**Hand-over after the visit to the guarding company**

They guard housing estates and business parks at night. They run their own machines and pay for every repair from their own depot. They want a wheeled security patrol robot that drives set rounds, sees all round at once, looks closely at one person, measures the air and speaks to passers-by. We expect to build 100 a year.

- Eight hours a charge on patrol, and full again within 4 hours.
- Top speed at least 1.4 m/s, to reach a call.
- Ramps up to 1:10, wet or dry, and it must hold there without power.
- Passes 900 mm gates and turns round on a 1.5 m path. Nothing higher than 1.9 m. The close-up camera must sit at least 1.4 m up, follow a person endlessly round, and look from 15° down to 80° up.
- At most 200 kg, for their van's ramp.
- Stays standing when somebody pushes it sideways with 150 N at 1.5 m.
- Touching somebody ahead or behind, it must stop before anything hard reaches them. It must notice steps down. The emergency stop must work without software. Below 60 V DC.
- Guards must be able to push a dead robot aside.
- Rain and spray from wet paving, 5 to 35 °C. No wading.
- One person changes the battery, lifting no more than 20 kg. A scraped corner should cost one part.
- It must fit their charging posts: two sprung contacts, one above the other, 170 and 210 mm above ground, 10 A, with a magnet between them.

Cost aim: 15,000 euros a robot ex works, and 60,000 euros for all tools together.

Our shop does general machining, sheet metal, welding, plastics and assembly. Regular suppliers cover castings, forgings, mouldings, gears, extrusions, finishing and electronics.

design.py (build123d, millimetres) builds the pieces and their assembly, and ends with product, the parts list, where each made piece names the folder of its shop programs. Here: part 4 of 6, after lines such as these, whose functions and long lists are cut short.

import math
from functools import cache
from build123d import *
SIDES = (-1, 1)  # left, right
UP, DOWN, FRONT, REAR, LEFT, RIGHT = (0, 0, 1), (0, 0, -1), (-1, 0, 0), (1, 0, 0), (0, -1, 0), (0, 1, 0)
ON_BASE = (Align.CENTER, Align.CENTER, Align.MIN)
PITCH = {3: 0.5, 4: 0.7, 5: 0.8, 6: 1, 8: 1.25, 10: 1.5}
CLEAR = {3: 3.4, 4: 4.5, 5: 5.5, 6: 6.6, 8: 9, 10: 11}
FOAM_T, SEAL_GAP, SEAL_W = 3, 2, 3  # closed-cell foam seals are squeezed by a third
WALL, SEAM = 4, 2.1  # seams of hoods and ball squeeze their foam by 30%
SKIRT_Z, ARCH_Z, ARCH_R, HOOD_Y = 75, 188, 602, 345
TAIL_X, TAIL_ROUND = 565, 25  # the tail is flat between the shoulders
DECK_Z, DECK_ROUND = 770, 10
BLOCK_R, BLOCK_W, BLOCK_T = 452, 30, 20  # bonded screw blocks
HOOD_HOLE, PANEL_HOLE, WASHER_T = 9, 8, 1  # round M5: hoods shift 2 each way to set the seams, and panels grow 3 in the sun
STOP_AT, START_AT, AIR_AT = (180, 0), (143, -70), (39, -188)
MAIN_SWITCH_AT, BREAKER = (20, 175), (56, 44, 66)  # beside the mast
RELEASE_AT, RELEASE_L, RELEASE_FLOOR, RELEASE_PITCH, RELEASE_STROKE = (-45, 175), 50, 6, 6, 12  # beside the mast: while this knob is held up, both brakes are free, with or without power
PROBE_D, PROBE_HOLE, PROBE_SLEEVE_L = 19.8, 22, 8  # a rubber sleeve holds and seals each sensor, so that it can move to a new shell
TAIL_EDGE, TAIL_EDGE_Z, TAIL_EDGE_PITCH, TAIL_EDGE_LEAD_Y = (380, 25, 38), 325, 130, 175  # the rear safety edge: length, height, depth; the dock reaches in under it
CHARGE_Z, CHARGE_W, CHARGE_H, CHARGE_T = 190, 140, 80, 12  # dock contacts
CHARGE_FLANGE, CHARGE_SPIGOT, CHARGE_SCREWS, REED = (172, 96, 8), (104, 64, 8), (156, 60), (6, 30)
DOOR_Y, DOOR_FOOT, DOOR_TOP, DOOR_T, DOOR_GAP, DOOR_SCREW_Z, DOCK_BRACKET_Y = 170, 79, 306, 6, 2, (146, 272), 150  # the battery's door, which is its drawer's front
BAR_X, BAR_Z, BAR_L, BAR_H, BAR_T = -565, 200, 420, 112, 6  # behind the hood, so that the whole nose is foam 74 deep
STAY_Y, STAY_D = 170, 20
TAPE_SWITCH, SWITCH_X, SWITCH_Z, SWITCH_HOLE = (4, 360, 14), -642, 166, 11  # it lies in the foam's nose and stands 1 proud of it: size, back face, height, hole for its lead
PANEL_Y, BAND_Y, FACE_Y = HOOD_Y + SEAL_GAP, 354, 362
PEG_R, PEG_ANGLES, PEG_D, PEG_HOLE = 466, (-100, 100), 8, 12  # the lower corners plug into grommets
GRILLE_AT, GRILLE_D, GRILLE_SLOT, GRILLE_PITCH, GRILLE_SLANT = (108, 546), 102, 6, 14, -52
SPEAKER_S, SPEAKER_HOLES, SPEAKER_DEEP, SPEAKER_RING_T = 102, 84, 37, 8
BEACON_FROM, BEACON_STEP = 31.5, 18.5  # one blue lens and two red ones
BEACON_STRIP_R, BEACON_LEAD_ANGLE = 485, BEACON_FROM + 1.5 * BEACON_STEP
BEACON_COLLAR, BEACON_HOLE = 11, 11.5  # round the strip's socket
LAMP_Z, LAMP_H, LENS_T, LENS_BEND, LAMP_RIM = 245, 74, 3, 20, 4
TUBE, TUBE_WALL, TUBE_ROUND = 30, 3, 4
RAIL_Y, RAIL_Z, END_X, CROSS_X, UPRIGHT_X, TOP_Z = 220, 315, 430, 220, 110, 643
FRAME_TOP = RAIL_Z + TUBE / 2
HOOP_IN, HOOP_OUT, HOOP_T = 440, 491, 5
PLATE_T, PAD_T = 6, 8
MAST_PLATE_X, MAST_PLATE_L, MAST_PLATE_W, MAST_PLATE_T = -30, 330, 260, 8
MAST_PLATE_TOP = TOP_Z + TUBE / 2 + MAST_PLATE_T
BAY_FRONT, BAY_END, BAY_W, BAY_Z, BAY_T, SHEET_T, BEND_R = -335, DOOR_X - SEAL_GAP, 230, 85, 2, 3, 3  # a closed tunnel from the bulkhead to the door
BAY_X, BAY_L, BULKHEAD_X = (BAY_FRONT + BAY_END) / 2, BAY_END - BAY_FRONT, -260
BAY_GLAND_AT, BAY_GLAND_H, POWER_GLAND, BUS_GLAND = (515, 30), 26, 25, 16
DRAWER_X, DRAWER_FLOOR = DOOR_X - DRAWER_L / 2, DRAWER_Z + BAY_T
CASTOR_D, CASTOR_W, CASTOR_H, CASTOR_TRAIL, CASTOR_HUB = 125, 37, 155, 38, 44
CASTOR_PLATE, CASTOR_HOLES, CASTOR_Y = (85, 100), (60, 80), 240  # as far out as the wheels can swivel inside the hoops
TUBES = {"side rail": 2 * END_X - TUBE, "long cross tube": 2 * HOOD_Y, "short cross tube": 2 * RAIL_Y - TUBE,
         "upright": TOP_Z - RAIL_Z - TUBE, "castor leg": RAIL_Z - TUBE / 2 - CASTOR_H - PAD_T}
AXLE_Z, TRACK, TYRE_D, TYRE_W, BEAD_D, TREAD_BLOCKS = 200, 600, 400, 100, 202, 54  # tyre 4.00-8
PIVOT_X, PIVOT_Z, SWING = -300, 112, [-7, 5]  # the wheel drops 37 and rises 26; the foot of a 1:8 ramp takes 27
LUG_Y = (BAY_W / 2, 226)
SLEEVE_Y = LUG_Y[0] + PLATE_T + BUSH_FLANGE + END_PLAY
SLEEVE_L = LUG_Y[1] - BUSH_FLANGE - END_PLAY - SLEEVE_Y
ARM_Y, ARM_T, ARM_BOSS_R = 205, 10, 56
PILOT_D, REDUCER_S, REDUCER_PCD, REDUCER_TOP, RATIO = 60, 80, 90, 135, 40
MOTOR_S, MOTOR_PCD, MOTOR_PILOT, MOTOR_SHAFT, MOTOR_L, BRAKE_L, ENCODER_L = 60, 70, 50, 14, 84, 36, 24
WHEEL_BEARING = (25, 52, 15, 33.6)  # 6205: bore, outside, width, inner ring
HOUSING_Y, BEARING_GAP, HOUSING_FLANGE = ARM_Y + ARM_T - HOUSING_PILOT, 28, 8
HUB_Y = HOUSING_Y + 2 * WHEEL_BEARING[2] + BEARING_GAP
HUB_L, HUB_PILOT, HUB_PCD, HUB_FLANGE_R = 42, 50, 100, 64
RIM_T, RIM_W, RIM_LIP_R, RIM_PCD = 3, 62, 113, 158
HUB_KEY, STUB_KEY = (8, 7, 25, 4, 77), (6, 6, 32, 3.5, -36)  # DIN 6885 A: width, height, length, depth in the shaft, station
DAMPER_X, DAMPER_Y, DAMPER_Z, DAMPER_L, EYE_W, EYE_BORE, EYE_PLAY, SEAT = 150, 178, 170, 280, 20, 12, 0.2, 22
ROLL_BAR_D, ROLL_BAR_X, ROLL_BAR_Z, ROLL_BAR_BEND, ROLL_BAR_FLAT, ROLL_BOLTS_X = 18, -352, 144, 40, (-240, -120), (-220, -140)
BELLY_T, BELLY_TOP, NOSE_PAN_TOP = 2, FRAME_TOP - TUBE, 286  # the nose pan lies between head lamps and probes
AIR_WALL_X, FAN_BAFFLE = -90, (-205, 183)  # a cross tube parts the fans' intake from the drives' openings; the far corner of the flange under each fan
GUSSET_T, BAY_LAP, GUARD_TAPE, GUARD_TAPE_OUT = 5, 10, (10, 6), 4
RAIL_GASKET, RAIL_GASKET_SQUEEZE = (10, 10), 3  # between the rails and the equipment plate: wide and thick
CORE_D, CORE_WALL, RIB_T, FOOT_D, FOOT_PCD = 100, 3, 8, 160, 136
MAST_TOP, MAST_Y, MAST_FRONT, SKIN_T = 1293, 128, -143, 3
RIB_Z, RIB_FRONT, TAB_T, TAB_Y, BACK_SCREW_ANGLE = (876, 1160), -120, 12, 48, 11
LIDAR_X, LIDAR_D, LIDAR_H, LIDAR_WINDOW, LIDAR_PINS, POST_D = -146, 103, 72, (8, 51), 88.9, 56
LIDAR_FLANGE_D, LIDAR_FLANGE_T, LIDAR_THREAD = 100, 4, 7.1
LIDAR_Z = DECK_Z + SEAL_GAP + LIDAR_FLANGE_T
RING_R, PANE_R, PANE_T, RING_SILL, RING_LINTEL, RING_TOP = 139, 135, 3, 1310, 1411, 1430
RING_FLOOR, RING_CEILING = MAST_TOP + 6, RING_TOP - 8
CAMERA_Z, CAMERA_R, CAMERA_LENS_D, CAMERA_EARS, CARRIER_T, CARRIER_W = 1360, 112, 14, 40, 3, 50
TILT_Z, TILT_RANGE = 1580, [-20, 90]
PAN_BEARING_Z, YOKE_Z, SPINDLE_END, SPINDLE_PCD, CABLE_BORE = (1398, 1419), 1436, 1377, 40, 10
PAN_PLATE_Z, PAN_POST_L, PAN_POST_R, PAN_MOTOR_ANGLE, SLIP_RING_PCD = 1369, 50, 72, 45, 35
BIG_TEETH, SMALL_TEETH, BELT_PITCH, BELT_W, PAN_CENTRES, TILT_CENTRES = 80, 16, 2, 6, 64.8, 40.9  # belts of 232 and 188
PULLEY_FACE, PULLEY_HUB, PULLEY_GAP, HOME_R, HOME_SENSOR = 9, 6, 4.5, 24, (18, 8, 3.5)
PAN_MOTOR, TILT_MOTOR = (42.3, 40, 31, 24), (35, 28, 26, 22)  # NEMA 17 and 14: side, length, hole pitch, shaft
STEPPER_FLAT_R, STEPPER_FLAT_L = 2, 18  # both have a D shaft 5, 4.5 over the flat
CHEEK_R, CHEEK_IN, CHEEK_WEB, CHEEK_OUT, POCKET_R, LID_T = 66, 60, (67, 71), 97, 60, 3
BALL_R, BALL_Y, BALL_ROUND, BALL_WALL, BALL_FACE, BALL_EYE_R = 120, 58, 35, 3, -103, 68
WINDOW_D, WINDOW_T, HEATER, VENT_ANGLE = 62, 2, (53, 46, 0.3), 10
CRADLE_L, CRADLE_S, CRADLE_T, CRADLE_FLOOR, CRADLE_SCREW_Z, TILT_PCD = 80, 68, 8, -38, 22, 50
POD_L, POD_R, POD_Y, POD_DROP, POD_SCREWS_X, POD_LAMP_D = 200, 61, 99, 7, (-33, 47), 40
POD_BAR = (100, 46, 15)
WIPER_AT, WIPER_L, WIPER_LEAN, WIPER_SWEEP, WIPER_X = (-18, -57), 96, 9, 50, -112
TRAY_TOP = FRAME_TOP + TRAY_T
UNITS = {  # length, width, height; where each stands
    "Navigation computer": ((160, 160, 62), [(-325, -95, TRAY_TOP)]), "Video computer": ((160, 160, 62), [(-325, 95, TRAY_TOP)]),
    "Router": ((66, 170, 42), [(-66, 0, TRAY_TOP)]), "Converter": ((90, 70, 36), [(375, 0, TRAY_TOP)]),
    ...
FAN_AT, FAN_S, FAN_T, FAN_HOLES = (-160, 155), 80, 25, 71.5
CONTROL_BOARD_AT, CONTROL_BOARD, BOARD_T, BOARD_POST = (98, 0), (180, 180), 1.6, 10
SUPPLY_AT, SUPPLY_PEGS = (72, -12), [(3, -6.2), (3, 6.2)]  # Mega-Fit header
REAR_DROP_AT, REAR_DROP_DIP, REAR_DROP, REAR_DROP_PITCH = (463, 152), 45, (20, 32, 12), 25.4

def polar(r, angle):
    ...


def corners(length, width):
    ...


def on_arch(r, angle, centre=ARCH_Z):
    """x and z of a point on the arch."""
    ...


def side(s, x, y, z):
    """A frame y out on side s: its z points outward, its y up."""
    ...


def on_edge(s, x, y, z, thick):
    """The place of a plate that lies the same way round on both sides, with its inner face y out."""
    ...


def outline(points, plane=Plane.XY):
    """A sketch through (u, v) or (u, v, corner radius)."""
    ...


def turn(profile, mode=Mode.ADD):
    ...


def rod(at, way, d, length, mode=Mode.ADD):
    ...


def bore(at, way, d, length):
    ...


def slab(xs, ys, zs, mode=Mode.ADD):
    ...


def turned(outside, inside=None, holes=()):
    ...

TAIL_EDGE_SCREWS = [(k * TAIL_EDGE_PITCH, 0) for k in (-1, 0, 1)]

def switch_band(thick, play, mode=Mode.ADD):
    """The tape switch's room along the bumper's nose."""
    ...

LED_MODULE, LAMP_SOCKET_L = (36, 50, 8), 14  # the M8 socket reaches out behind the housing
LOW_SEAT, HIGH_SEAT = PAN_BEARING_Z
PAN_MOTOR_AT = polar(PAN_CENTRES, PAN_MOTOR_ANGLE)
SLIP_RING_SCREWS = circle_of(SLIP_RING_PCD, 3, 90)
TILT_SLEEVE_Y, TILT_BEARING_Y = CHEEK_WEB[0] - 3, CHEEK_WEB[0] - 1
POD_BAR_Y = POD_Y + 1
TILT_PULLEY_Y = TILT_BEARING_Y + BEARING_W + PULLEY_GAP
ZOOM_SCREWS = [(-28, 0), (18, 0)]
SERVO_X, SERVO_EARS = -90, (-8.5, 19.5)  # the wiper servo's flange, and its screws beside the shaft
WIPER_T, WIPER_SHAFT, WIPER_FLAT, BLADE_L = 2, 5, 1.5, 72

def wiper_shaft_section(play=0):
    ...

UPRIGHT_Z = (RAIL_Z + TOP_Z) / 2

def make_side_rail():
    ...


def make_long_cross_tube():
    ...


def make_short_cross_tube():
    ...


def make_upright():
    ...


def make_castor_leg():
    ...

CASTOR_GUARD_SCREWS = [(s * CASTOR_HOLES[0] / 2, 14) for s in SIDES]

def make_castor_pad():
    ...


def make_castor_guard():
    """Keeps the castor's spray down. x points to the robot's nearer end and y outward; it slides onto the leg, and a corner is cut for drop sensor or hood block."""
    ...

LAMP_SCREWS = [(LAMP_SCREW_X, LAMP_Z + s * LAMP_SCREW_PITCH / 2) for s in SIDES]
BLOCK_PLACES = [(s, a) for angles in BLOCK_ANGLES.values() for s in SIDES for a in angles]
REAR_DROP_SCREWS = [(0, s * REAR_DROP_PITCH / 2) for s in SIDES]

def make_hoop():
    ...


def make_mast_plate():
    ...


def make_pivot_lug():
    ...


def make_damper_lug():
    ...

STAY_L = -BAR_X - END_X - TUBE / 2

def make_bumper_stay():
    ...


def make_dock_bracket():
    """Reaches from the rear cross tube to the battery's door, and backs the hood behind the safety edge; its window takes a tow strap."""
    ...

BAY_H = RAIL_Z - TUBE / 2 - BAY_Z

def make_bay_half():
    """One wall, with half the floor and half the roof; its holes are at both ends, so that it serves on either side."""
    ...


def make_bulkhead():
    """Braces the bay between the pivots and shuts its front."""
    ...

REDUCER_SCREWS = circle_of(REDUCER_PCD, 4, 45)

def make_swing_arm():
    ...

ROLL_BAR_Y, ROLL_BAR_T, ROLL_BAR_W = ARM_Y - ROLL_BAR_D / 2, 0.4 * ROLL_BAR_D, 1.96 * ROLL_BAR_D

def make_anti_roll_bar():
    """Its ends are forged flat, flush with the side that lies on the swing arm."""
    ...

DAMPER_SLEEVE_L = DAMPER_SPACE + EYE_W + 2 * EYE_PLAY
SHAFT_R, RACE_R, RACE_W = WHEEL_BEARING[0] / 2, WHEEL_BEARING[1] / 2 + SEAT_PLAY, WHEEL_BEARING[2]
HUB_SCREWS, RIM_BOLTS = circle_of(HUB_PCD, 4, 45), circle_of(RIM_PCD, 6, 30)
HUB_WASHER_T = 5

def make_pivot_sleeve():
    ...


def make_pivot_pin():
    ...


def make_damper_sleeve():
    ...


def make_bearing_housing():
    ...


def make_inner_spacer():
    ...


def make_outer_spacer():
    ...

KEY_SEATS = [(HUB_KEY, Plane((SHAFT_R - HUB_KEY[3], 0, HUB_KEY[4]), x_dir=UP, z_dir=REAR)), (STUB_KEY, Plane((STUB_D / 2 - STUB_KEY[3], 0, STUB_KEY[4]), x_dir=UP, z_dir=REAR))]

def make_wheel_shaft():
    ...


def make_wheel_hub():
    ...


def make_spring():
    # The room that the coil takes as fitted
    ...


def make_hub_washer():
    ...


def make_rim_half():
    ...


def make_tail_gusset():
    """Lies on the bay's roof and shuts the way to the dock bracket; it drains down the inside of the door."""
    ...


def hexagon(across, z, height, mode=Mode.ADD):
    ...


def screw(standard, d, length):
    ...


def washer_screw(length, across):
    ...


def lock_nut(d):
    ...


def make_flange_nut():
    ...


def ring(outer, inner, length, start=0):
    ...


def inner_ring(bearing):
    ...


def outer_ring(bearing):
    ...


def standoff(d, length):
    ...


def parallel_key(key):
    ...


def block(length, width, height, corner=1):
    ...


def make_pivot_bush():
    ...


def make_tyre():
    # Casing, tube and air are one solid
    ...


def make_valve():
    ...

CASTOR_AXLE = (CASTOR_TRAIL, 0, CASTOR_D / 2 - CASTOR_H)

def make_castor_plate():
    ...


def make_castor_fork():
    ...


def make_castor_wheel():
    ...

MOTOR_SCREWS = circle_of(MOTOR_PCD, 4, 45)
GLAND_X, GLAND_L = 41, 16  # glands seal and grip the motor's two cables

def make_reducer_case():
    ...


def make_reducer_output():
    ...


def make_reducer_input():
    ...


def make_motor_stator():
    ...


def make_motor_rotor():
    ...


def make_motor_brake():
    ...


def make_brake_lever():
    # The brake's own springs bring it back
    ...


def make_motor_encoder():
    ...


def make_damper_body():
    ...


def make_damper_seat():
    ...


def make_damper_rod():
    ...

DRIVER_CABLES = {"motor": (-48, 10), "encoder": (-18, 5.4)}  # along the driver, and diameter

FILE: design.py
def make_stop_collar():
    return turned([(11, -13), (11, 0), (19, 0), (19, 11, 2), (16, 11), (9.1, 11), (9.1, 5), (0, 5)], [(0, -13)])


def make_stop_head():
    return turned([(9, 10), (9, 20), (20, 20, 1.5), (20, 39, 9), (0, 39)], [(0, 10)])


def make_switch_collar():
    return turned([(11, -13), (11, 0), (22, 0), (22, 5, 2), (5.1, 5), (5.1, -5), (0, -5)], [(0, -13)])


def make_switch_knob():
    with BuildPart() as knob:
        turn([(0, -4.9), (5, -4.9), (5, 5.2), (17, 5.2), (17, 10, 2), (0, 10)])
        with BuildSketch(Plane.XY.offset(10)):
            SlotOverall(30, 10)
        extrude(amount=14)
    return knob.part


def make_tape_switch():
    with BuildPart() as switch:
        switch_band(TAPE_SWITCH[0], 0)
        rod((SWITCH_X - 1, 0, SWITCH_Z), REAR, 4, BAR_X - SWITCH_X)  # its lead slides in the bar as the foam gives
        rod((BAR_X + 12, 0, SWITCH_Z), FRONT, 8, 24)
    return switch.part


def make_safety_edge():
    # Rail, hollow rubber profile and switch are one solid
    length, height, depth = TAIL_EDGE
    with BuildPart() as edge:
        extrude(outline([(-height / 2, 0), (height / 2, 0), (height / 2, depth, 11), (-height / 2, depth, 11)], Plane.YZ), length / 2, both=True)
        rod((TAIL_EDGE_LEAD_Y, 0, 0), DOWN, 8, 12)
        for at in TAIL_EDGE_SCREWS:
            bore((*at, 0), UP, 5, 6)
    return edge.part


def make_ball_vent():
    with BuildPart() as vent:
        hexagon(10, 0, 4.5)
        rod((0, 0, 0), DOWN, 6, 6)
    return vent.part


def make_start_button():
    return turned([(11, -32), (11, 0), (13, 0), (13, 4), (10, 5), (10, 9, 2), (0, 9)], [(0, -32)])


def make_air_sensor():
    return turned([(8, -40), (8, 0), (12, 0), (12, 15, 2), (0, 15)], [(0, -40)])


PROBE_L = 20


def make_probe():
    return turned([(PROBE_D / 2, -PROBE_L), (PROBE_D / 2, 0.3), (12, 0.3), (11, 1.8), (7.5, 1.8), (7.5, 1.2), (0, 1.2)], [(0, -PROBE_L)])


def make_rear_drop_sensor():
    """It lies on its side and looks along x."""
    with BuildPart() as sensor:
        add(block(*REAR_DROP, 2))
        with Locations(REAR_DROP_SCREWS):
            Hole(3 / 2)
        for s in SIDES:
            bore((REAR_DROP[0] / 2, s * 6, REAR_DROP[2] / 2), FRONT, 8, 1)
    return sensor.part


def make_speaker():
    with BuildPart() as speaker:
        add(block(SPEAKER_S, SPEAKER_S, 1, 12))
        turn([(0, 1), (48, 1), (30, 20), (30, SPEAKER_DEEP), (0, SPEAKER_DEEP)])
        turn([(0, 0), (45, 0), (12, 16), (0, 12)], Mode.SUBTRACT)  # cone
        with GridLocations(SPEAKER_HOLES, SPEAKER_HOLES, 2, 2):
            Hole(CLEAR[4] / 2)
    return speaker.part


def make_beacon_strip():
    # Rain gets under the lenses, so the strip is sealed, and the collar of its socket is bedded in silicone in the panel's hole
    with BuildPart() as strip:
        with BuildSketch():
            SlotArc(CenterArc((0, 0), BEACON_STRIP_R, 2 - 1.5 * BEACON_STEP, 3 * BEACON_STEP - 4, mode=Mode.PRIVATE), 10)
        extrude(amount=0.6)
        with BuildSketch():
            for k in (-1, 0, 1):
                with PolarLocations(BEACON_STRIP_R, 6, k * BEACON_STEP - 6.25, 15):
                    Rectangle(5, 5)
        extrude(amount=2.2)
        rod((BEACON_STRIP_R, 0, 0), DOWN, BEACON_COLLAR, WALL)
    return strip.part


def make_head_lamp():
    with BuildPart() as lamp:
        add(block(*LED_MODULE, 3))
        rod((0, 0, 0), DOWN, 8, LAMP_SOCKET_L)
    return lamp.part


def make_lidar_base():
    with BuildPart() as base:
        Cylinder(LIDAR_D / 2, LIDAR_WINDOW[0], align=ON_BASE)
        bore((0, 0, 0), UP, 6.35, LIDAR_THREAD)  # 1/4-20 UNC
        for s in SIDES:
            bore((0, s * LIDAR_PINS / 2, 0), UP, 4.1, 5)
    return base.part


def make_ring_camera():
    with BuildPart() as camera:
        slab((-15, 15), (-15, 15), (-22, 0))
        slab((-CAMERA_EARS / 2 - 4, CAMERA_EARS / 2 + 4), (-6, 6), (-2, 0))
        rod((0, 0, 0), UP, CAMERA_LENS_D, PANE_R - CAMERA_R)
        bore((0, 0, PANE_R - CAMERA_R), DOWN, CAMERA_LENS_D - 4, 1)
        with Locations([(s * CAMERA_EARS / 2, 0) for s in SIDES]):
            Hole(CLEAR[3] / 2)
    return camera.part


ZOOM_BACK = 34


def make_zoom_camera():
    with BuildPart() as camera:
        slab((1 - CRADLE_L / 2, ZOOM_BACK), (-25, 25), (CRADLE_FLOOR + CRADLE_T, 25))
        rod((0, 0, 0), FRONT, 48, -BALL_FACE - 7)
        bore((BALL_FACE + 7, 0, 0), REAR, 40, 2)
        for x, y in ZOOM_SCREWS:
            bore((x, y, CRADLE_FLOOR + CRADLE_T), UP, 3, 6)
    return camera.part


def make_pod_lamp():
    return turned([(POD_LAMP_D / 2, -36), (POD_LAMP_D / 2, 0), (POD_LAMP_D / 2 + 2, 0), (POD_LAMP_D / 2 + 1, 1.5)])


def make_wiper_servo():
    with BuildPart() as servo:
        slab((SERVO_EARS[0] + 2.8, SERVO_EARS[1] - 2.8), (-6, 6), (-18, 8))
        slab((SERVO_EARS[0] - 2.5, SERVO_EARS[1] + 2.5), (-6, 6), (-2, 0))
        with Locations([(x, 0) for x in SERVO_EARS]):
            Hole(1.2)
        bore((0, 0, 0), UP, WIPER_SHAFT + 0.1, 8)
    return servo.part


def make_wiper_shaft():
    # The servo's spline and the extension that is screwed on it are one piece
    with BuildPart() as shaft:
        rod((0, 0, 0.1), UP, WIPER_SHAFT, SERVO_X - WIPER_X - 0.1)
        extrude(Pos(0, 0, SERVO_X - WIPER_X) * wiper_shaft_section(), 11, dir=UP)
    return shaft.part


# ---- Bought units: head drives

def stepper_case(motor):
    size, length, pitch, _ = motor
    with BuildPart() as case:
        slab((-size / 2, size / 2), (-size / 2, size / 2), (-length, 0))
        chamfer(case.edges().filter_by(Axis.Z), 4)
        rod((0, 0, 0), UP, 22, 2)
        bore((0, 0, 2), DOWN, 5.1, length)
        bore((0, 0, -6), DOWN, size / 2 + 0.4, length - 12)
        for x, y in corners(pitch, pitch):
            bore((x, y, 0), DOWN, 3, 5)
    return case.part


def stepper_shaft(motor):
    size, length, _, shaft = motor
    with BuildPart() as rotor:
        rod((0, 0, shaft), DOWN, 5, shaft + length - 2.1)
        rod((0, 0, -6.1), DOWN, size / 2, length - 12.2)
        slab((STEPPER_FLAT_R, 5), (-5, 5), (shaft - STEPPER_FLAT_L, shaft), Mode.SUBTRACT)
    return rotor.part


def tip_radius(teeth):
    return teeth * BELT_PITCH / (2 * math.pi) - 0.254  # GT2


def pulley(teeth, shaft, hub):
    with BuildPart() as piece:
        with BuildSketch():
            Circle(tip_radius(teeth))
            with PolarLocations(tip_radius(teeth) - 0.15, teeth):
                Circle(0.6, mode=Mode.SUBTRACT)
        extrude(amount=PULLEY_FACE)
        for z in (0, PULLEY_FACE - 1):
            rod((0, 0, z), UP, 2 * tip_radius(teeth) + 3.4, 1)
        rod((0, 0, PULLEY_FACE), UP, hub, PULLEY_HUB)
        Hole(shaft / 2 + 0.01)
        bore((0, 0, PULLEY_FACE + PULLEY_HUB / 2), REAR, 3, hub)
    return piece.part


def belt(centres):
    """Round the large pulley at the origin and the small one on +x."""
    lean = math.degrees(math.asin((tip_radius(BIG_TEETH) - tip_radius(SMALL_TEETH)) / centres))
    with BuildPart() as loop:
        with BuildSketch():
            for back, mode in ((0.7, Mode.ADD), (0, Mode.SUBTRACT)):
                big, small = tip_radius(BIG_TEETH) + back, tip_radius(SMALL_TEETH) + back
                (x0, y0), (x1, y1) = polar(big, 90 - lean), polar(small, 90 - lean)
                with BuildLine():
                    ThreePointArc((x0, y0), (-big, 0), (x0, -y0))
                    ThreePointArc((centres + x1, y1), (centres + small, 0), (centres + x1, -y1))
                    for s in SIDES:
                        Line((x0, s * y0), (centres + x1, s * y1))
                make_face(mode=mode)
        extrude(amount=BELT_W / 2, both=True)
    return loop.part


SLIP_RING_L, SLIP_ROTOR_L = 24, 18


def make_slip_ring():
    with BuildPart() as stator:
        rod((0, 0, 0), DOWN, 44, 2.4)
        rod((0, 0, 0), DOWN, 22, SLIP_RING_L)
        bore((0, 0, 0), DOWN, CABLE_BORE, 10.1)
        with Locations(SLIP_RING_SCREWS):
            Hole(CLEAR[3] / 2)
    return stator.part


# ---- Wiring

POWER, BUS, CAN, ETHERNET = "+12V GND", "SENSE_12V GND BUS_A BUS_B", "CANH CANL GND", "TX_P TX_N RX_P RX_N"
PAN_COILS, TILT_COILS = (f"{axis}_A1 {axis}_A2 {axis}_B1 {axis}_B2" for axis in ("PAN", "TILT"))
STOP_LOOPS, FRONT_EDGE, REAR_EDGE, DRIVER_BUS = "S11 S12 S21 S22", "EDGE_A EDGE_B", "EDGE_B EDGE_C", f"{CAN} STO SAFE_12V"
COIL, RELAY = "SAFE_12V COIL START_B START_C", f"STOP_12V GND {STOP_LOOPS} {FRONT_EDGE} EDGE_C START_A START_B START_C SAFE_12V STO STOP BUMPER"
SLIP_WAYS = f"{ETHERNET} - {POWER} WIPER IR {TILT_COILS} +3V3 GND TILT_HOME"  # on stator and rotor alike; a spare way parts the Ethernet from the rest
HEADERS = {  # reference, series, place and angle on the board, nets from pin 1 on
    "Control board": {
        "supply": ("J1", "Mega-Fit", SUPPLY_AT, 90, "GND +12V"), "left computer": ("J2", "VH", (-72, -62), 90, "NAV_12V GND"),
        "right computer": ("J3", "VH", (-72, 62), 90, "VIDEO_12V GND"), "router": ("J4", "XH", (-74, 18), 90, "NET_12V GND"),
        "data": ("J5", "XH", (-74, -22), 90, f"{CAN} LEFT_P LEFT_N RIGHT_P RIGHT_N"), "mast": ("J6", "XH", (-58, 0), 90, "MAST_12V GND CANH CANL"),
        "left fan": ("J7", "XH", (-74, -46), 90, "LAMP_12V GND"), "right fan": ("J8", "XH", (-74, 46), 90, "LAMP_12V GND"),
        "contactor": ("J9", "XH", (66, 58), 90, COIL), "deck": ("J10", "PH", (24, -50), 0, f"{BUS} {STOP_LOOPS} START_A START_B"),
        "left driver": ("J11", "XH", (66, -76), 0, DRIVER_BUS), "right driver": ("J12", "XH", (66, 76), 0, DRIVER_BUS),
        "left front": ("J13", "XH", (-32, -76), 0, f"{BUS} LAMP_12V LAMP LEFT_P LEFT_N {FRONT_EDGE}"),
        "right front": ("J14", "XH", (-32, 76), 0, f"{BUS} LAMP_12V LAMP RIGHT_P RIGHT_N"),
        "left rear": ("J15", "XH", (40, -76), 0, f"{BUS} LAMP_12V BEACON"), "right rear": ("J16", "XH", (40, 76), 0, f"{BUS} LAMP_12V BEACON {REAR_EDGE}"),
        "relay": ("J17", "XH", (72, -47), 90, RELAY), "battery": ("J18", "XH", (74, 20), 90, CAN)},
    "Head board": {
        "mast": ("J1", "XH", (22, -18), 0, f"{POWER} CANH CANL"), "hub": ("J2", "PH", (-28, -18), 0, "HUB_12V GND"), "pan motor": ("J3", "PH", (37.5, 0), 90, PAN_COILS),
        "pan home": ("J4", "PH", (-37.5, 0), 90, "+3V3 GND PAN_HOME"), "slip ring": ("J5", "PH", (-6, -18), 0, f"BALL_12V GND WIPER IR {TILT_COILS} +3V3 GND TILT_HOME")},
    "Ball board": {
        "slip ring": ("J1", "PH", (-8, -20), 0, f"{POWER} WIPER IR {ETHERNET}"), "camera": ("J2", "PH", (22, 0), 90, f"{POWER} {ETHERNET}"),
        "wiper": ("J3", "PH", (-23, -6), 90, "GND +5V WIPER"), "left lamp": ("J4", "PH", (12, -20), 0, "+12V IR"), "right lamp": ("J5", "PH", (12, 20), 0, "+12V IR"),
        "heater": ("J6", "PH", (-23, 14), 90, POWER)}}
# Pin 1 of an XT plug is minus; only 48 V runs on them
PACK, MAIN, DRIVE, CHARGE, STRIP, CONVERTER = (f"{rail}- {rail}+" for rail in ("PACK", "MAIN", "DRIVE", "CHARGE", "STRIP", "CONVERTER"))
WINDINGS, ENCODER = "U V W PE BRAKE+ BRAKE-", "ENC_5V ENC_0V A+ A- B+ B- Z+ Z-"
SMALL_AMPS = {"PE": 0.01, "BRAKE+": 0.6, "BRAKE-": 0.6}  # the motor cable's cores that carry no phase
PROBE_SOCKET = {"bus": ((0, 0, -PROBE_L), DOWN, "JST PH 4", BUS)}
SOCKETS = {  # of bought units: the mouth and the way out, in the unit; the plug; nets from pin 1 on
    "Battery": {"power": ((175, -55, 130), REAR, "SB50", PACK), "charge": ((175, 55, 130), REAR, "XT60", CHARGE),
                "data": ((175, -8, 130), REAR, "JST XH 3", CAN), "enable": ((175, 28, 130), REAR, "JST XH 2", "DOCK DOCK_0V")},
    "Charge diode": {"in": ((30, 0, 14), REAR, "ferrule", STRIP), "out": ((-30, 0, 14), FRONT, "ferrule", CHARGE)},
    "Dock sensor": {"contact": ((0, 0, REED[1]), UP, "lead", "DOCK DOCK_0V")},
    "Breaker": {"line": ((-13, -22, 20), LEFT, "ferrule", PACK), "load": ((13, -22, 20), LEFT, "ferrule", MAIN)},
    "Safety relay": {"signals": ((-28, 0, 46), FRONT, "JST XH 16", RELAY)},
    "Contactor": {"line": ((-13, -10, 66), UP, "ferrule", MAIN), "main": ((13, -10, 66), UP, "ferrule", MAIN), "drive": ((13, 10, 66), UP, "ferrule", DRIVE),
                  "coil": ((-28, -4, 46), FRONT, "JST XH 4", COIL)},
    "Fuse block": {"main": ((-30, -14, 40), UP, "ferrule", MAIN), "drive": ((-30, 14, 40), UP, "ferrule", DRIVE), "converter": ((0, -18, 40), UP, "ferrule", CONVERTER),
                   "left": ((30, -14, 40), UP, "ferrule", "LEFT- LEFT+"), "right": ((30, 14, 40), UP, "ferrule", "RIGHT- RIGHT+")},
    "Converter": {"in": ((-25, 18, 38), UP, "XT60", CONVERTER), "out": ((-25, -18, 38), UP, "Mega-Fit 2x1", "GND +12V")},
    "Servo driver": {"power": ((48, -12, 42), UP, "XT60", ""), "bus": ((-65, 0, 28), FRONT, "JST XH 5", DRIVER_BUS),
                     "motor": ((DRIVER_CABLES["motor"][0], 0, 42), UP, "Mega-Fit 2x3", WINDINGS), "encoder": ((DRIVER_CABLES["encoder"][0], 0, 42), UP, "Micro-Fit 2x4", ENCODER)},
    "Motor stator": {"power": ((GLAND_X, 0, MOTOR_L), UP, "lead", WINDINGS)},
    "Motor encoder": {"signal": ((0, 0, MOTOR_L + BRAKE_L + ENCODER_L + GLAND_L), UP, "lead", ENCODER)},
    "Navigation computer": {"power": ((80, -5, 26), REAR, "pluggable 5.08 2", "NAV_12V GND"), "data": ((80, 23, 26), REAR, "JST XH 7", HEADERS["Control board"]["data"][4]),
                            "network": ((80, 49, 26), REAR, "RJ45", ""), "microphone": ((80, 68, 38), REAR, "jack", "MIC MIC_0V"), "sensor": ((80, -26, 42), REAR, "USB-A", "")},
    "Video computer": {"power": ((80, 5, 26), REAR, "pluggable 5.08 2", "VIDEO_12V GND"), "network": ((80, -49, 26), REAR, "RJ45", "")},
    "Router": {"power": ((33, 18, 32), REAR, "JST XH 2", "NET_12V GND"), "left": ((-33, -46, 26), FRONT, "RJ45", ""), "right": ((-33, 46, 26), FRONT, "RJ45", ""),
               "mast": ((0, 0, 42), UP, "RJ45", "TX_P TX_N RX_P - - RX_N"), "lidar": ((0, 40, 42), UP, "RJ45", ""), "antenna": ((-15, 68, 42), UP, "SMA", "")},
    "Satellite antenna": {"signal": ((0, 28, 12), RIGHT, "SMA", "")}, "Inertial unit": {"signal": ((0, -22, 16), LEFT, "USB-C", "")},
    "Fan": {"power": ((-FAN_S / 2, 0, 10), FRONT, "lead", "LAMP_12V GND")},
    "Hood probe": PROBE_SOCKET, "Side probe": PROBE_SOCKET, "Drop sensor": PROBE_SOCKET,
    "Rear drop sensor": {"bus": ((-REAR_DROP[0] / 2, 0, REAR_DROP[2] / 2), FRONT, "M8 4", "SENSE_12V BUS_A GND BUS_B")},
    "Tape switch": {"signal": ((BAR_X + 12, 0, SWITCH_Z), REAR, "M8 4", "EDGE_A - EDGE_B")}, "Safety edge": {"signal": ((TAIL_EDGE_LEAD_Y, 0, -12), DOWN, "M8 4", "EDGE_C - EDGE_B")},
    "Head lamp": {"power": ((0, 0, -LAMP_SOCKET_L), DOWN, "M8 4", "LAMP_12V - LAMP")},
    "Speaker": {"coil": ((0, 36, 22), UP, "JST XH 2", "")}, "Beacon strip": {"power": ((BEACON_STRIP_R, 0, -8), DOWN, "JST PH 2", "LAMP_12V BEACON")},
    "Stop contacts": {"contacts": ((0, 0, 0), DOWN, "JST XH 4", STOP_LOOPS)}, "Start button": {"contact": ((0, 0, -32), DOWN, "JST PH 2", "START_A START_B")},
    "Air sensor": {"bus": ((0, 0, -40), DOWN, "JST PH 4", BUS)}, "Lidar base": {"network": ((LIDAR_D / 2, 0, 7), REAR, "lead", "")},
    "Microphone": {"signal": ((0, 0, 8), UP, "JST PH 2", "MIC MIC_0V")},
    "Ring camera": {"network": ((0, -15, -11), LEFT, "JST GH 6", f"{POWER} {ETHERNET}")},
    "Camera hub": {**{k: ((x, s * 32, 12), (0, s, 0), "JST GH 6", f"{POWER} {ETHERNET}") for k, x, s in ((1, -8, -1), (2, 10, -1), (3, 10, 1), (4, -8, 1))},
                   "mast": ((-22, 0, 11), FRONT, "JST GH 4", ETHERNET), "ball": ((-10, 4, 18), UP, "JST GH 4", ETHERNET), "power": ((-4, 22, 18), UP, "JST PH 2", POWER)},
    "Pan motor": {"coils": ((0, -25, 6 - PAN_MOTOR[1]), LEFT, "JST PH 4", PAN_COILS)}, "Tilt motor": {"coils": ((-19, 0, -20), FRONT, "JST PH 4", TILT_COILS)},
    "Home sensor": {"signal": ((HOME_SENSOR[0] / 2, 0, 2), REAR, "solder", "")},
    "Slip ring": {"leads": ((0, 0, -SLIP_RING_L), DOWN, "lead", SLIP_WAYS)}, "Slip ring rotor": {"leads": ((0, 0, SLIP_ROTOR_L), UP, "lead", SLIP_WAYS)},
    "Zoom camera": {"network": ((ZOOM_BACK, 0, 12), REAR, "JST PH 6", f"{POWER} {ETHERNET}")},
    "Window heater": {"lead": ((0, HEATER[1] / 2 + 1.5, HEATER[2]), UP, "lead", POWER)},
    "Wiper servo": {"lead": ((5, 0, -18), DOWN, "lead", "GND +5V WIPER")}, "Pod lamp": {"power": ((0, 0, -36), DOWN, "JST PH 2", "+12V IR")}}
PLUGS = {"XT60": (15.5, 8.2, 8), "SB50": (35.5, 16, 15), "RJ45": (13.5, 13, 13), "SMA": (8, 8, 4), "jack": (8, 8, 14), "USB-A": (12.5, 5, 9), "USB-C": (8.4, 2.6, 6.5),
         "pluggable 5.08 2": (10.2, 15, 8), "Mega-Fit 2x1": (12.7, 7.3, 11), "Mega-Fit 2x3": (18.2, 12.6, 12), "Micro-Fit 2x4": (12.9, 6.9, 6), "ferrule": (17, 7, 10),
         **{f"JST {series} {n}": (pitch * n + ends, high, deep) for n in range(2, 17)
            for series, pitch, ends, high, deep in (("XH", 2.5, 2.3, 5.7, 5), ("PH", 2, 1.8, 4.5, 4.5), ("GH", 1.25, 1.3, 4.2, 3))}}  # across, high, deep
MOUNT_S, MOUNT_H = 12.5, 3.5

MOUNTS = {  # adhesive mounts for cable ties: what each sticks to, where, the way out of that face, and the way the bundle runs
    **{name: ("Battery drawer-1", (x, y, DRAWER_FLOOR), UP, REAR) for name, x, y in (("charge", 310, 60), ("reed", 470, 20))},
    "deck": ("Long cross tube-4", (UPRIGHT_X + TUBE / 2, -140, TOP_Z), REAR, UP),
    "pack": ("Safety relay-1", (290, -76, TRAY_TOP + 56), REAR, UP),
    **{name: ("Long cross tube-3", (e * TUBE / 2 - UPRIGHT_X, y, TOP_Z - 3), (e, 0, 0), DOWN) for name, e, y in (("antenna", -1, 168), ("inertial", -1, -172), ("lidar", 1, 160), ("microphone", 1, -155))},
    **{name: ("Camera carrier-1", (x, y, RING_FLOOR + CARRIER_T), UP, way) for name, x, y, way in (("mast", 52, -18, (1, -1, 0)), ("camera 1", 56, 56, (1, -1, 0)), ("camera 4", -56, -56, (1, -1, 0)))},
    **{name: (f"Yoke half-{k}", (24, y, TILT_Z - 43), out, (7, 0, 4))
       for name, k, y, out in (("left pocket", 1, -CHEEK_WEB[1], LEFT), ("loop", 1, -CHEEK_WEB[0], RIGHT), ("right pocket", 2, CHEEK_WEB[1], RIGHT))},
    "cradle": ("Cradle-1", (-33, -CRADLE_S / 2, TILT_Z + 22), LEFT, UP),
    **{f"pod {k}": (f"Pod bar-{k}", (28, s * (POD_BAR_Y + POD_BAR[2]), TILT_Z + 6), (0, s, 0), (2, 0, 1)) for k, s in enumerate(SIDES, 1)}}
COLOURS = ("white", "yellow", "green", "blue", "orange", "grey", "violet", "brown", "pink")


def mouth(at, out):
    return Plane(at, x_dir=RIGHT if out[0] else REAR, z_dir=out)


def with_sockets(name, shape):
    sockets = [(mouth(at, out), PLUGS[by]) for at, out, by, _ in SOCKETS.get(name, {}).values() if by in PLUGS]
    if not sockets:
        return shape
    with BuildPart() as unit:
        add(shape)
        for plane, (across, high, deep) in sockets:
            with Locations(plane):
                Box(across + 2.4, high + 2.4, deep + 3.6, align=(Align.CENTER, Align.CENTER, Align.MAX))
                Box(across + 0.4, high + 0.4, 2, mode=Mode.SUBTRACT)
    return unit.part


def socket(copy, key, nets=None, **more):
    """An end on a bought unit, with its nets."""
    name, number = copy.rsplit("-", 1)
    at, out, by, own = SOCKETS[name][key]
    plane = Plane(PLACES[name][int(number) - 1] * Location(mouth(at, out)))
    more |= {"pitch": 10} if by == "ferrule" else {}
    return {"on": copy, "by": by, "at": tuple(plane.origin), "out": tuple(plane.z_dir), "row": tuple(plane.x_dir), "keyed": "printed label", **more}, (nets or own).split()


def header(name, board="Control board", **more):
    ref, *_, nets = HEADERS[board][name]
    return {"board": f"{board}-1", "ref": ref, "keyed": "printed label", **more}, nets.split()


def tie(copy, at, along):
    return {"tie": copy, "at": at, "along": along}


def make_tie_mount():
    with BuildPart() as piece:
        add(block(MOUNT_S, MOUNT_S, 1.2, 2))
        add(block(7, 5, MOUNT_H))
        slab((-1.6, 1.6), (-MOUNT_S, MOUNT_S), (1.2, MOUNT_H - 1), Mode.SUBTRACT)
    return piece.part


def mount(name, across):
    _, at, out, along = MOUNTS[name]
    return tie(f"Tie mount-{list(MOUNTS).index(name) + 1}", tuple(Vector(at) + Vector(out) * (MOUNT_H + across / 2)), along)


def stick_mounts(*hosts):
    return [put(f"Tie mount-{n}", out, 15) for n, (host, _, out, _) in enumerate(MOUNTS.values(), 1) if host in hosts]


def taped(copy, at, along):
    return {"by": "tape", "on": copy, "at": at, "along": along}


def pin_pairs(a, b):
    """Net, pin, pin and colour for the nets of the smaller end, where they stand in a row on the larger; on a standard socket, by their names."""
    a, b = ([(net, str(pin)) for pin, net in enumerate(nets, 1) if net != "-"] for nets in (a, b))
    count = min(len(a), len(b))
    rows = (list(zip(a[i:i + count], b[j:j + count])) for i in range(len(a) - count + 1) for j in range(len(b) - count + 1))
    row = next((row for row in rows if all(p == q or p.endswith("_12V") and q == "+12V" for (p, _), (q, _) in row)), [(p, q) for p in a for q in b if p[0] == q[0]])
    colour = lambda net, k: "black" if net.endswith(("GND", "0V")) or net[-1] == "-" and count == 2 else "red" if "12V" in net or "+" in net and count < 4 else COLOURS[k % len(COLOURS)]
    return [(net if net == far else f"{net}>{far}", p, q, colour(net, int(p))) for (net, p), (far, q) in row]


def harness(name, after, ends, runs, wires=(), cables=(), holds=None):
    """wires: from, to, size, amps. cables: from, to, kind, diameter, amps. Either may go on to name the only nets that it takes."""
    pairs = lambda a, b, only=None: pin_pairs(ends[a][1], [net if not only or net in only.split() else "-" for net in ends[b][1]])
    return {"name": name.capitalize(), "after": after, "ends": {key: end for key, (end, _) in ends.items()}, "holds": holds or {}, "runs": runs,
            "wires": [[net, f"{a}.{p}", f"{b}.{q}", f"{size} {colour}", amps] for a, b, size, amps, *only in wires for net, p, q, colour in pairs(a, b, *only)],
            "cables": [{"kind": kind, "d": d, "from": a, "to": b, **({"cores": [[*core, SMALL_AMPS.get(core[0], amps)] for core in pairs(a, b, *only)]} if ends[a][1] else {"amps": amps})}
                       for a, b, kind, d, amps, *only in cables]}


def ethernet_pairs(a, b):
    return [(a, b, "2x0.05 screened twisted pair, flex", 1.6, 0.1, f"{pair}_P {pair}_N") for pair in ("TX", "RX")]


def daisy_chain(*ends):
    """The sensor bus goes on from plug to plug, without stubs; a contact for AWG24 takes both of its fine wires."""
    return [(a, b, "AWG28 PTFE", 0.1) for a, b in zip(ends, ends[1:])]


def link(name, after, a, b, way, *stuff, cover=None, **holds):
    """A harness from one end to one other, of wires (size, amps) or a cable (kind, diameter, amps)."""
    run = {"via": ["a", *way, "b"], **({"cover": cover} if cover else {})}
    return harness(name, after, {"a": a, "b": b}, [run], holds=holds, **{"wires" if len(stuff) == 2 else "cables": [("a", "b", *stuff)]})


# ---- Assembly. Where a piece is on both sides, the left side's copies come first

PIECES, PLACES = {}, {}
HANDS = ((1, "left", -1), (2, "right", 1))  # number, name, sign of y


def copies(name, shape, places, entry):
    PIECES[name], PLACES[name] = entry, places
    return [place * shape for place in places]


def made(name, shape, places, material, finish, folder=None, **more):
    return copies(name, shape, places, {"folder": folder or name.lower().replace(" ", "_"), "material": material, "finish": finish, **more})


def bought(name, shape, places, sold_as, material=None, finish=None, grams=None, **more):
    return copies(name, with_sockets(name, shape), places, {"bought": sold_as, **({"material": material, "finish": finish, "grams": grams} if material else {}), **more})


def screws(name, standard, d, length, places, **more):
    return bought(name, screw(standard, d, length), places, f"{standard} {'' if standard == 'TAPPING' else 'M'}{d}x{length}", **more)


def washer_screws(name, length, washer, across, places):
    return bought(name, washer_screw(length, across), places, f"button head screw M5 x {length} with captive {washer} washer {across}", "stainless steel 304", "blackened steel", 3,
                  threads=[thread(5, (0, 0, 0), DOWN, length - WASHER_T, male=True)])


def nuts(name, d, places):
    return bought(name, lock_nut(d), places, f"ISO10511 M{d}")


def seal(name, shape, places):
    return made(name, shape, places, "foam", "light grey plastic")


def tape(name, shape, places, size, grams):
    return bought(name, shape, places, f"self-adhesive closed-cell foam tape {size}", "foam", "light grey plastic", grams)


def inserts(name, d, length, places):
    return bought(name, ring(d + 1, d, length, -length), places, f"INSERT M{d}x{length}")


def thread(d, at, way, length, male=False, pitch=None):
    return {"male": male, "d": d, "pitch": pitch or PITCH[d], "from": tuple(at), "to": tuple(Vector(at) + Vector(way) * length)}


def standoffs(name, d, length, places):
    return bought(name, standoff(d, length), places, f"hexagon standoff M{d} x {length}, male-female", "steel", "zinc steel", round(d * d * length / 55, 1),
                  threads=[thread(d, (0, 0, 0), DOWN, 6, male=True), thread(d, (0, 0, length), DOWN, 2 * d + 1)])


def on(frames, points=((0, 0),), z=0, way=UP):
    """Places at points of each frame, at height z in it."""
    return [frame * Pos(x, y, z) * Rot(0 if way == UP else 180, 0, 0) for frame in frames for x, y in points]


def every(*names):
    return [f"{name}-{k + 1}" for name in names for k in range(len(PLACES[name]))]


def share(k, *names, of=2):
    """The copies that belong to side, castor or axis k, counted from 1."""
    return [copy for name in names for copy in every(name)[(k - 1) * len(PLACES[name]) // of:k * len(PLACES[name]) // of]]


def put(what, way=UP, travel=40, **more):
    return {"put": every(what) if isinstance(what, str) and what in PLACES else [what] if isinstance(what, str) else what, "from": tuple(way), "travel": travel, **more}


def put_along(what, *moves):
    return {"put": what, "path": moves}


def group(name, steps, way, travel, first=None):
    return [{"group": name, "steps": steps}, put_along(["@" + name], first, Vector(way) * travel) if first else put("@" + name, way, travel)]


def joined(how, these, those):
    """Each of these with its share of those."""
    these, those = (every(x) if isinstance(x, str) else x for x in (these, those))
    return [[a, those[k * len(those) // len(these)], how] for k, a in enumerate(these)]


if __name__ == "__main__":
    STEEL, C45, ALLOY, BENT_ALLOY, CAST = "mild steel S235", "steel C45", "aluminium 6061-T6", "aluminium 5052-H32", "aluminium A356"
    WHITE, BLACK, GREY, FRAME, ZINC = "white paint", "#101114 paint", "#45484e paint", "black paint", "zinc steel"
    REDUCER = "right-angle planetary reducer 80, 40:1, keyed hollow shaft 20, clamp hub 14, 110 N m"
    MOTOR = "brushless servo motor 60, 48 V 400 W 3000 rpm, 1.27 N m, IP65, with spring brake 12 V 1.5 N m, release lever for a Bowden cable and encoder 2500 lines"
    DAMPER = "oil damper 335 x 94 with spring seats, bushed eyes 12 and rubber end stops"
    CASTOR = "plate castor with double ball race, polyurethane wheel 125 x 37, 200 kg"
    TYRE = "pneumatic tyre 4.00-8 with inner tube and rim tape, block tread, 400 x 100, 230 kg"
    STOP = "latching emergency stop switch 22, red head 40 on a yellow collar, 2 NC, 3 A"
    MAIN_SWITCH = "two-pole DC circuit breaker and main switch 80 V 30 A, slow, with sealed rotary knob for a 22 hole"
    LIDAR = "16-line lidar 103 x 72, 12 V 8 W over its Ethernet cable"
    SLIDE = "stainless telescopic ball slide 45 x 12.7 x 800, full extension, with out-stop and release catch, 45 kg a pair"
    RELEASE = "sealed pull knob M16, stroke 12, for two Bowden cables"
    PAN_STEPPER, TILT_STEPPER = "hybrid stepper motor NEMA 17 x 40, 0.85 A, 0.36 N m, D shaft", "hybrid stepper motor NEMA 14 x 28, 0.5 A, 0.12 N m, D shaft"
    SLIP_RING, SERVO = "capsule slip ring 22, 18 ways 2 A, for 100 Mbit Ethernet", "micro servo 5 V, metal gears, 0.2 N m, with shaft extension D 5"

    here = [Location()]
    flanks = [side(s, 0, 0, 0) for s in SIDES]
    axles = [side(s, 0, 0, AXLE_Z) for s in SIDES]
    along_x, along_y = Rot(90, 90, 0), Rot(90, 0, 0)
    castors = [Pos(x, y, CASTOR_H) for x, y in corners(2 * END_X, 2 * CASTOR_Y)]
    pivots = [side(s, PIVOT_X, 0, PIVOT_Z) for s in SIDES]
    motors = [Pos(0, s * (ARM_Y - REDUCER_S / 2), AXLE_Z + REDUCER_TOP) for s in SIDES]
    dampers = [Pos(DAMPER_X, s * DAMPER_Y, DAMPER_Z) for s in SIDES]
    eyes = [side(s, DAMPER_X, 0, z) for s in SIDES for z in (DAMPER_Z, DAMPER_Z + DAMPER_L)]
    wheel_bearings = [place for axle in axles for z in (HOUSING_Y, HUB_Y - RACE_W) for place in on([axle], z=z)]
    blocks = [side(s, 0, HOOD_Y, ARCH_Z) * Rot(0, 0, s * a) * Pos(0, BLOCK_R) for s, a in BLOCK_PLACES]
    beacons = [[side(s, 0, 0, ARCH_Z) * Rot(0, 0, 90 + s * (BEACON_FROM + (k + 0.5) * BEACON_STEP)) for k in range(3)] for s in SIDES]
    lamps = [Pos(0, 0, LAMP_Z) * Rot(angle, 0, 0) for angle in (180, 0)]
    lamp_screws = [side(s, x, 0, z) for s in SIDES for x, z in LAMP_SCREWS]
    grilles = [side(s, GRILLE_AT[0], FACE_Y - WALL, GRILLE_AT[1]) for s in SIDES]
    bar = [Location(Plane((BAR_X, 0, BAR_Z), x_dir=RIGHT, z_dir=FRONT))]
    dock, tail_edge = ([Location(Plane((TAIL_X, 0, z), x_dir=RIGHT, z_dir=REAR))] for z in (CHARGE_Z, TAIL_EDGE_Z))
    rear_drops = [Location(Plane((REAR_DROP_AT[0], s * HOOD_Y, REAR_DROP_AT[1]), x_dir=Vector(REAR).rotate(Axis.Y, REAR_DROP_DIP), z_dir=(0, -s, 0))) for s in SIDES]
    slides = [Location(Plane((0, s * (BAY_W / 2 - BAY_T), PIVOT_Z), x_dir=REAR, z_dir=(0, -s, 0))) for s in SIDES]
    glands = [Pos(BAY_GLAND_AT[0], s * BAY_GLAND_AT[1], BAY_Z + BAY_H) for s in SIDES]
    pads = [castor * Rot(0, 0, 180 * (castor.position.Y < 0)) for castor in castors]
    roll_bolts = [side(s, x, ARM_Y, ROLL_BAR_Z) for s in SIDES for x in ROLL_BOLTS_X]
    pegs = on(flanks, [on_arch(PEG_R, a) for a in PEG_ANGLES])
    control_board = on(here, [CONTROL_BOARD_AT], TRAY_TOP + BOARD_POST)
    stop, start, air, main_switch, release = (on(here, [at], DECK_Z) for at in (STOP_AT, START_AT, AIR_AT, MAIN_SWITCH_AT, RELEASE_AT))
    lidar = [Pos(LIDAR_X, 0, LIDAR_Z)]
    mast_front = [Location(Plane((MAST_FRONT - SEAL_GAP, 0, 0), x_dir=LEFT, z_dir=FRONT))]
    tabs = [Pos(0, 0, z + RIB_T / 2) for z in RIB_Z]
    quarters = [Rot(0, 0, a) for a in range(0, 360, 90)]
    cameras = [quarter * Location(Plane((CAMERA_R, 0, CAMERA_Z), x_dir=RIGHT, z_dir=REAR)) for quarter in quarters]
    ball = [Pos(0, 0, TILT_Z)]
    cheeks = [side(s, 0, 0, TILT_Z) for s in SIDES]
    pan_motor = [Pos(*PAN_MOTOR_AT, PAN_PLATE_Z) * Rot(0, 0, PAN_MOTOR_ANGLE)]
    tilt_motor = [side(1, 0, CHEEK_WEB[0], TILT_Z - TILT_CENTRES)]
    big_pulleys = [Pos(0, 0, LOW_SEAT - PULLEY_GAP) * Rot(0, 0, PAN_MOTOR_ANGLE) * Rot(180, 0, 0), side(1, 0, TILT_PULLEY_Y, TILT_Z) * Rot(0, 0, -90)]
    small_pulleys = [big_pulleys[0] * Pos(PAN_CENTRES, 0), big_pulleys[1] * Pos(TILT_CENTRES, 0, PULLEY_FACE) * Rot(180, 0, 90)]  # each with its hub toward its motor
    tilt_home = cheeks[1] * Rot(0, 0, 135)
    big_hubs = [big * Rot(0, 0, angle) for big, angle in zip(big_pulleys, (PAN_MOTOR_ANGLE + 90, 180))]  # the set screws face the flats
    head_bearings = [Pos(0, 0, z) for z in PAN_BEARING_Z] + on(cheeks, z=TILT_BEARING_Y)
    pods = [Pos(0, s * POD_Y, TILT_Z - POD_DROP) * Rot(-90 * s, 0, 0) for s in SIDES]
    servo = [Location(Plane((SERVO_X, WIPER_AT[0], TILT_Z + WIPER_AT[1]), x_dir=RIGHT, z_dir=FRONT))]
    wiper = [servo[0] * Rot(0, 0, 180 - WIPER_LEAN)]
    nose_pan = Pos(0, 0, NOSE_PAN_TOP - BELLY_T) * Rot(0, 0, 180)
    at_corners = lambda z, thick, ends=SIDES: [Location(Plane((0, 0, z + thick * (e != s)), x_dir=(e, 0, 0), z_dir=(0, 0, e * s))) for e in ends for s in SIDES]
    under_pans = lambda points, ends=(1,): on(here, [(e * x, s * y) for e in ends for s in SIDES for x, y in points], BELLY_TOP - BELLY_T, DOWN)
    on_rails = at_corners(FRAME_TOP + RAIL_GASKET_SQUEEZE - RAIL_GASKET[1], RAIL_GASKET[1], [1])
    unit_at = {name: [Pos(*at) for at in places] for name, (_, places) in UNITS.items()}

    assembly = Compound(children=[
        *made("Side rail", make_side_rail(), [Rot(0, 0, a) * Pos(0, RAIL_Y, RAIL_Z) * along_x for a in (180, 0)], STEEL, FRAME),  # Side rail
        *made("Long cross tube", make_long_cross_tube(), [Pos(e * x, 0, z) * along_y for x, z in ((END_X, RAIL_Z), (UPRIGHT_X, TOP_Z)) for e in SIDES], STEEL, FRAME),  # Long cross tube
        *made("Short cross tube", make_short_cross_tube(), [Pos(x, 0, z) * along_y for x, z in ((PIVOT_X, RAIL_Z), (CROSS_X, RAIL_Z), (-END_X, BAR_Z), (AIR_WALL_X, RAIL_Z))], STEEL, FRAME),  # Short cross tube
        *made("Upright", make_upright(), [Pos(e * UPRIGHT_X, s * RAIL_Y, UPRIGHT_Z) * Rot(0, 0, 90 * s) for e in SIDES for s in SIDES], STEEL, FRAME),  # Upright
        *made("Castor leg", make_castor_leg(), on(here, corners(2 * END_X, 2 * RAIL_Y), CASTOR_H + PAD_T + TUBES["castor leg"] / 2), STEEL, FRAME),  # Castor leg
        *made("Castor pad", make_castor_pad(), pads, STEEL, FRAME),  # Castor pad
        *made("Hoop", make_hoop(), [on_edge(s, 0, HOOD_Y, ARCH_Z, HOOP_T) for s in SIDES], STEEL, FRAME),  # Hoop
        *made("Mast plate", make_mast_plate(), on(here, z=MAST_PLATE_TOP - MAST_PLATE_T), STEEL, FRAME),  # Mast plate
        *made("Bay half", make_bay_half(), [Pos(BAY_X, 0, BAY_Z) * Rot(0, 0, a) for a in (180, 0)], STEEL, FRAME),  # Bay half
        *made("Bulkhead", make_bulkhead(), [Pos(BULKHEAD_X, 0, BAY_Z + BAY_H / 2) * Location(Plane.YZ)], STEEL, FRAME),  # Bulkhead
        *made("Pivot lug", make_pivot_lug(), [pivot * Pos(0, 0, y) for pivot in pivots for y in LUG_Y], STEEL, FRAME),  # Pivot lug
        *made("Damper lug", make_damper_lug(), [on_edge(s, DAMPER_X, ARM_Y, DAMPER_Z + DAMPER_L, ARM_T) for s in SIDES], STEEL, FRAME),  # Damper lug
        *made("Bumper stay", make_bumper_stay(), on(bar, [(-STAY_Y, 0), (STAY_Y, 0)], -STAY_L), STEEL, FRAME),  # Bumper stay
        *made("Dock bracket", make_dock_bracket(), [on_edge(s, 0, DOCK_BRACKET_Y, 0, ARM_T) for s in SIDES], STEEL, FRAME),  # Dock bracket
        *made("Tail gusset", make_tail_gusset(), at_corners(BELLY_TOP, GUSSET_T, [1]), STEEL, FRAME),  # Tail gusset
        *bought("Castor plate", make_castor_plate(), castors, CASTOR, ZINC, ZINC, 304),  # Castor plate
        *bought("Castor fork", make_castor_fork(), castors, CASTOR, ZINC, ZINC, 430),  # Castor fork
        *bought("Castor wheel", make_castor_wheel(), [castor * Pos(CASTOR_AXLE) * along_y for castor in castors], CASTOR, "rubber", "#2a3140 plastic", 358),  # Castor wheel
        *screws("Castor screw", "ISO4762", 8, 12, on(castors, corners(*CASTOR_HOLES), -3, DOWN)),  # Castor screw
        *made("Castor guard", make_castor_guard(), [Location(Plane((e * END_X, s * CASTOR_Y, CASTOR_H + PAD_T + SKIN_T * (e != s)), x_dir=(e, 0, 0), z_dir=(0, 0, e * s))) for e in SIDES for s in SIDES], "ABS", "black plastic"),  # Castor guard
        *washer_screws("Castor guard screw", 10, "steel", 15, on(pads, CASTOR_GUARD_SCREWS, PAD_T + SKIN_T)),  # Castor guard screw

        *made("Swing arm", make_swing_arm(), [on_edge(s, 0, ARM_Y, AXLE_Z, ARM_T) for s in SIDES], STEEL, FRAME),  # Swing arm
        *made("Pivot sleeve", make_pivot_sleeve(), on(pivots, z=SLEEVE_Y), STEEL, FRAME),  # Pivot sleeve
        *bought("Pivot bush", make_pivot_bush(), [p for pivot in pivots for p in on([pivot], z=SLEEVE_Y) + on([pivot], z=SLEEVE_Y + SLEEVE_L, way=DOWN)], "flanged polymer bush 20 x 23 x 21.5", "PA6", "dark grey plastic", 4),  # Pivot bush
        *made("Pivot pin", make_pivot_pin(), on(pivots, z=LUG_Y[0]), "stainless steel 303", "stainless steel"),  # Pivot pin
        *screws("Pivot screw", "ISO7380", 8, 16, on(pivots, z=LUG_Y[0] - BAY_T, way=DOWN)),  # Pivot screw
        *made("Anti-roll bar", make_anti_roll_bar(), on(here, z=ROLL_BAR_Z), "alloy steel 42CrMo4", FRAME, "anti_roll_bar"),  # Anti-roll bar
        *screws("Roll bar bolt", "ISO4762", 10, 30, on(roll_bolts, z=ARM_T)),  # Roll bar bolt
        *nuts("Roll bar nut", 10, on(roll_bolts, z=-ROLL_BAR_T, way=DOWN)),  # Roll bar nut
        *made("Bearing housing", make_bearing_housing(), on(axles, z=HOUSING_Y), C45, ZINC),  # Bearing housing
        *bought("Wheel bearing inner", inner_ring(WHEEL_BEARING), wheel_bearings, "BEARING 6205"),  # Wheel bearing inner
        *bought("Wheel bearing outer", outer_ring(WHEEL_BEARING), wheel_bearings, "BEARING 6205"),  # Wheel bearing outer
        *made("Inner spacer", make_inner_spacer(), on(axles, z=HOUSING_Y + RACE_W), STEEL, "blackened steel"),  # Inner spacer
        *made("Outer spacer", make_outer_spacer(), on(axles, z=HOUSING_Y + RACE_W), STEEL, "blackened steel"),  # Outer spacer
        *made("Wheel shaft", make_wheel_shaft(), on(axles, z=HOUSING_Y), C45, "blackened steel"),  # Wheel shaft
        *bought("Hub key", parallel_key(HUB_KEY), [place * Location(KEY_SEATS[0][1]) for place in on(axles, z=HOUSING_Y)], "parallel key DIN 6885 A 8 x 7 x 25", C45, "steel", 10),  # Hub key
        *bought("Reducer key", parallel_key(STUB_KEY), [place * Location(KEY_SEATS[1][1]) for place in on(axles, z=HOUSING_Y)], "parallel key DIN 6885 A 6 x 6 x 32", C45, "steel", 9),  # Reducer key
        *bought("Reducer case", make_reducer_case(), on(axles, z=ARM_Y), REDUCER, "steel", "aluminium", 3400,
                threads=[thread(8, (x, y, 0), DOWN, 16) for x, y in REDUCER_SCREWS] + [thread(5, (x, REDUCER_TOP, z - REDUCER_S / 2), LEFT, 14) for x, z in MOTOR_SCREWS]),  # Reducer case
        *bought("Reducer output", make_reducer_output(), on(axles, z=ARM_Y), REDUCER, "steel", "steel", 530),  # Reducer output
        *bought("Reducer input", make_reducer_input(), motors, REDUCER, "steel", "steel", 350),  # Reducer input
        *screws("Reducer screw", "ISO4762", 8, 30, on(axles, REDUCER_SCREWS, ARM_Y + ARM_T + HOUSING_FLANGE)),  # Reducer screw
        *bought("Motor stator", make_motor_stator(), motors, MOTOR, "steel", "black paint", 1050),  # Motor stator
        *bought("Motor rotor", make_motor_rotor(), motors, MOTOR, "steel", "steel", 400),  # Motor rotor
        *bought("Motor brake", make_motor_brake(), motors, MOTOR, "steel", "aluminium", 450),  # Motor brake
        *bought("Brake lever", make_brake_lever(), motors, MOTOR, "steel", ZINC, 17),  # Brake lever
        *bought("Motor encoder", make_motor_encoder(), motors, MOTOR, "PA6", "black plastic", 90),  # Motor encoder
        *screws("Motor screw", "ISO4762", 5, 16, on(motors, MOTOR_SCREWS, 7)),  # Motor screw
        *made("Wheel hub", make_wheel_hub(), on(axles, z=HUB_Y), C45, ZINC),  # Wheel hub
        *made("Hub washer", make_hub_washer(), on(axles, z=HUB_Y + HUB_L), STEEL, ZINC),  # Hub washer
        *bought("Hub lock washer", ring(13.5, 8.7, 2.5), on(axles, z=HUB_Y + HUB_L + HUB_WASHER_T), "wedge-lock washer pair M8, 8.7 x 13.5 x 2.5", "steel", ZINC, 1.5),  # Hub lock washer
        *screws("Hub screw", "ISO4762", 8, 25, on(PLACES["Hub lock washer"], z=2.5)),  # Hub screw
        *made("Rim half", make_rim_half(), [p for axle in axles for p in on([axle], z=TRACK / 2 - RIM_T, way=DOWN) + on([axle], z=TRACK / 2 + RIM_T)], "steel DC01", GREY),  # Rim half
        *bought("Tyre", make_tyre(), on(axles, z=TRACK / 2), TYRE, "rubber", "black rubber", 2020),  # Tyre
        *bought("Valve", make_valve(), on(axles, z=TRACK / 2), TYRE, "rubber", "black rubber", 10, flexible=True),  # Valve
        *screws("Rim bolt", "ISO4762", 8, 20, on(axles, RIM_BOLTS, TRACK / 2 + RIM_T)),  # Rim bolt
        *nuts("Rim nut", 8, on(axles, RIM_BOLTS, TRACK / 2 - RIM_T, DOWN)),  # Rim nut
        *screws("Wheel screw", "ISO4762", 10, 20, on(axles, HUB_SCREWS, TRACK / 2 + RIM_T)),  # Wheel screw
        *bought("Damper body", make_damper_body(), dampers, DAMPER, "steel", "black paint", 480),  # Damper body
        *bought("Damper rod", make_damper_rod(), dampers, DAMPER, "steel", "chrome", 240),  # Damper rod
        *bought("Damper seat", make_damper_seat(), dampers, DAMPER, "steel", "black paint", 38),  # Damper seat
        *made("Spring", make_spring(), on(dampers, z=SEAT), "spring steel", "red paint"),  # Spring
        *made("Damper sleeve", make_damper_sleeve(), on(eyes, z=ARM_Y, way=DOWN), C45, ZINC),  # Damper sleeve
        *screws("Damper screw", "ISO4762", 8, 60, on(eyes, z=ARM_Y + ARM_T)),  # Damper screw
        *bought("Damper nut", make_flange_nut(), on(eyes, z=ARM_Y - DAMPER_SLEEVE_L, way=DOWN), "flanged nylon-insert lock nut DIN 6926 M8", "steel", ZINC, 7, threads=[thread(8, (0, 0, 0), UP, 9.2)]),  # Damper nut
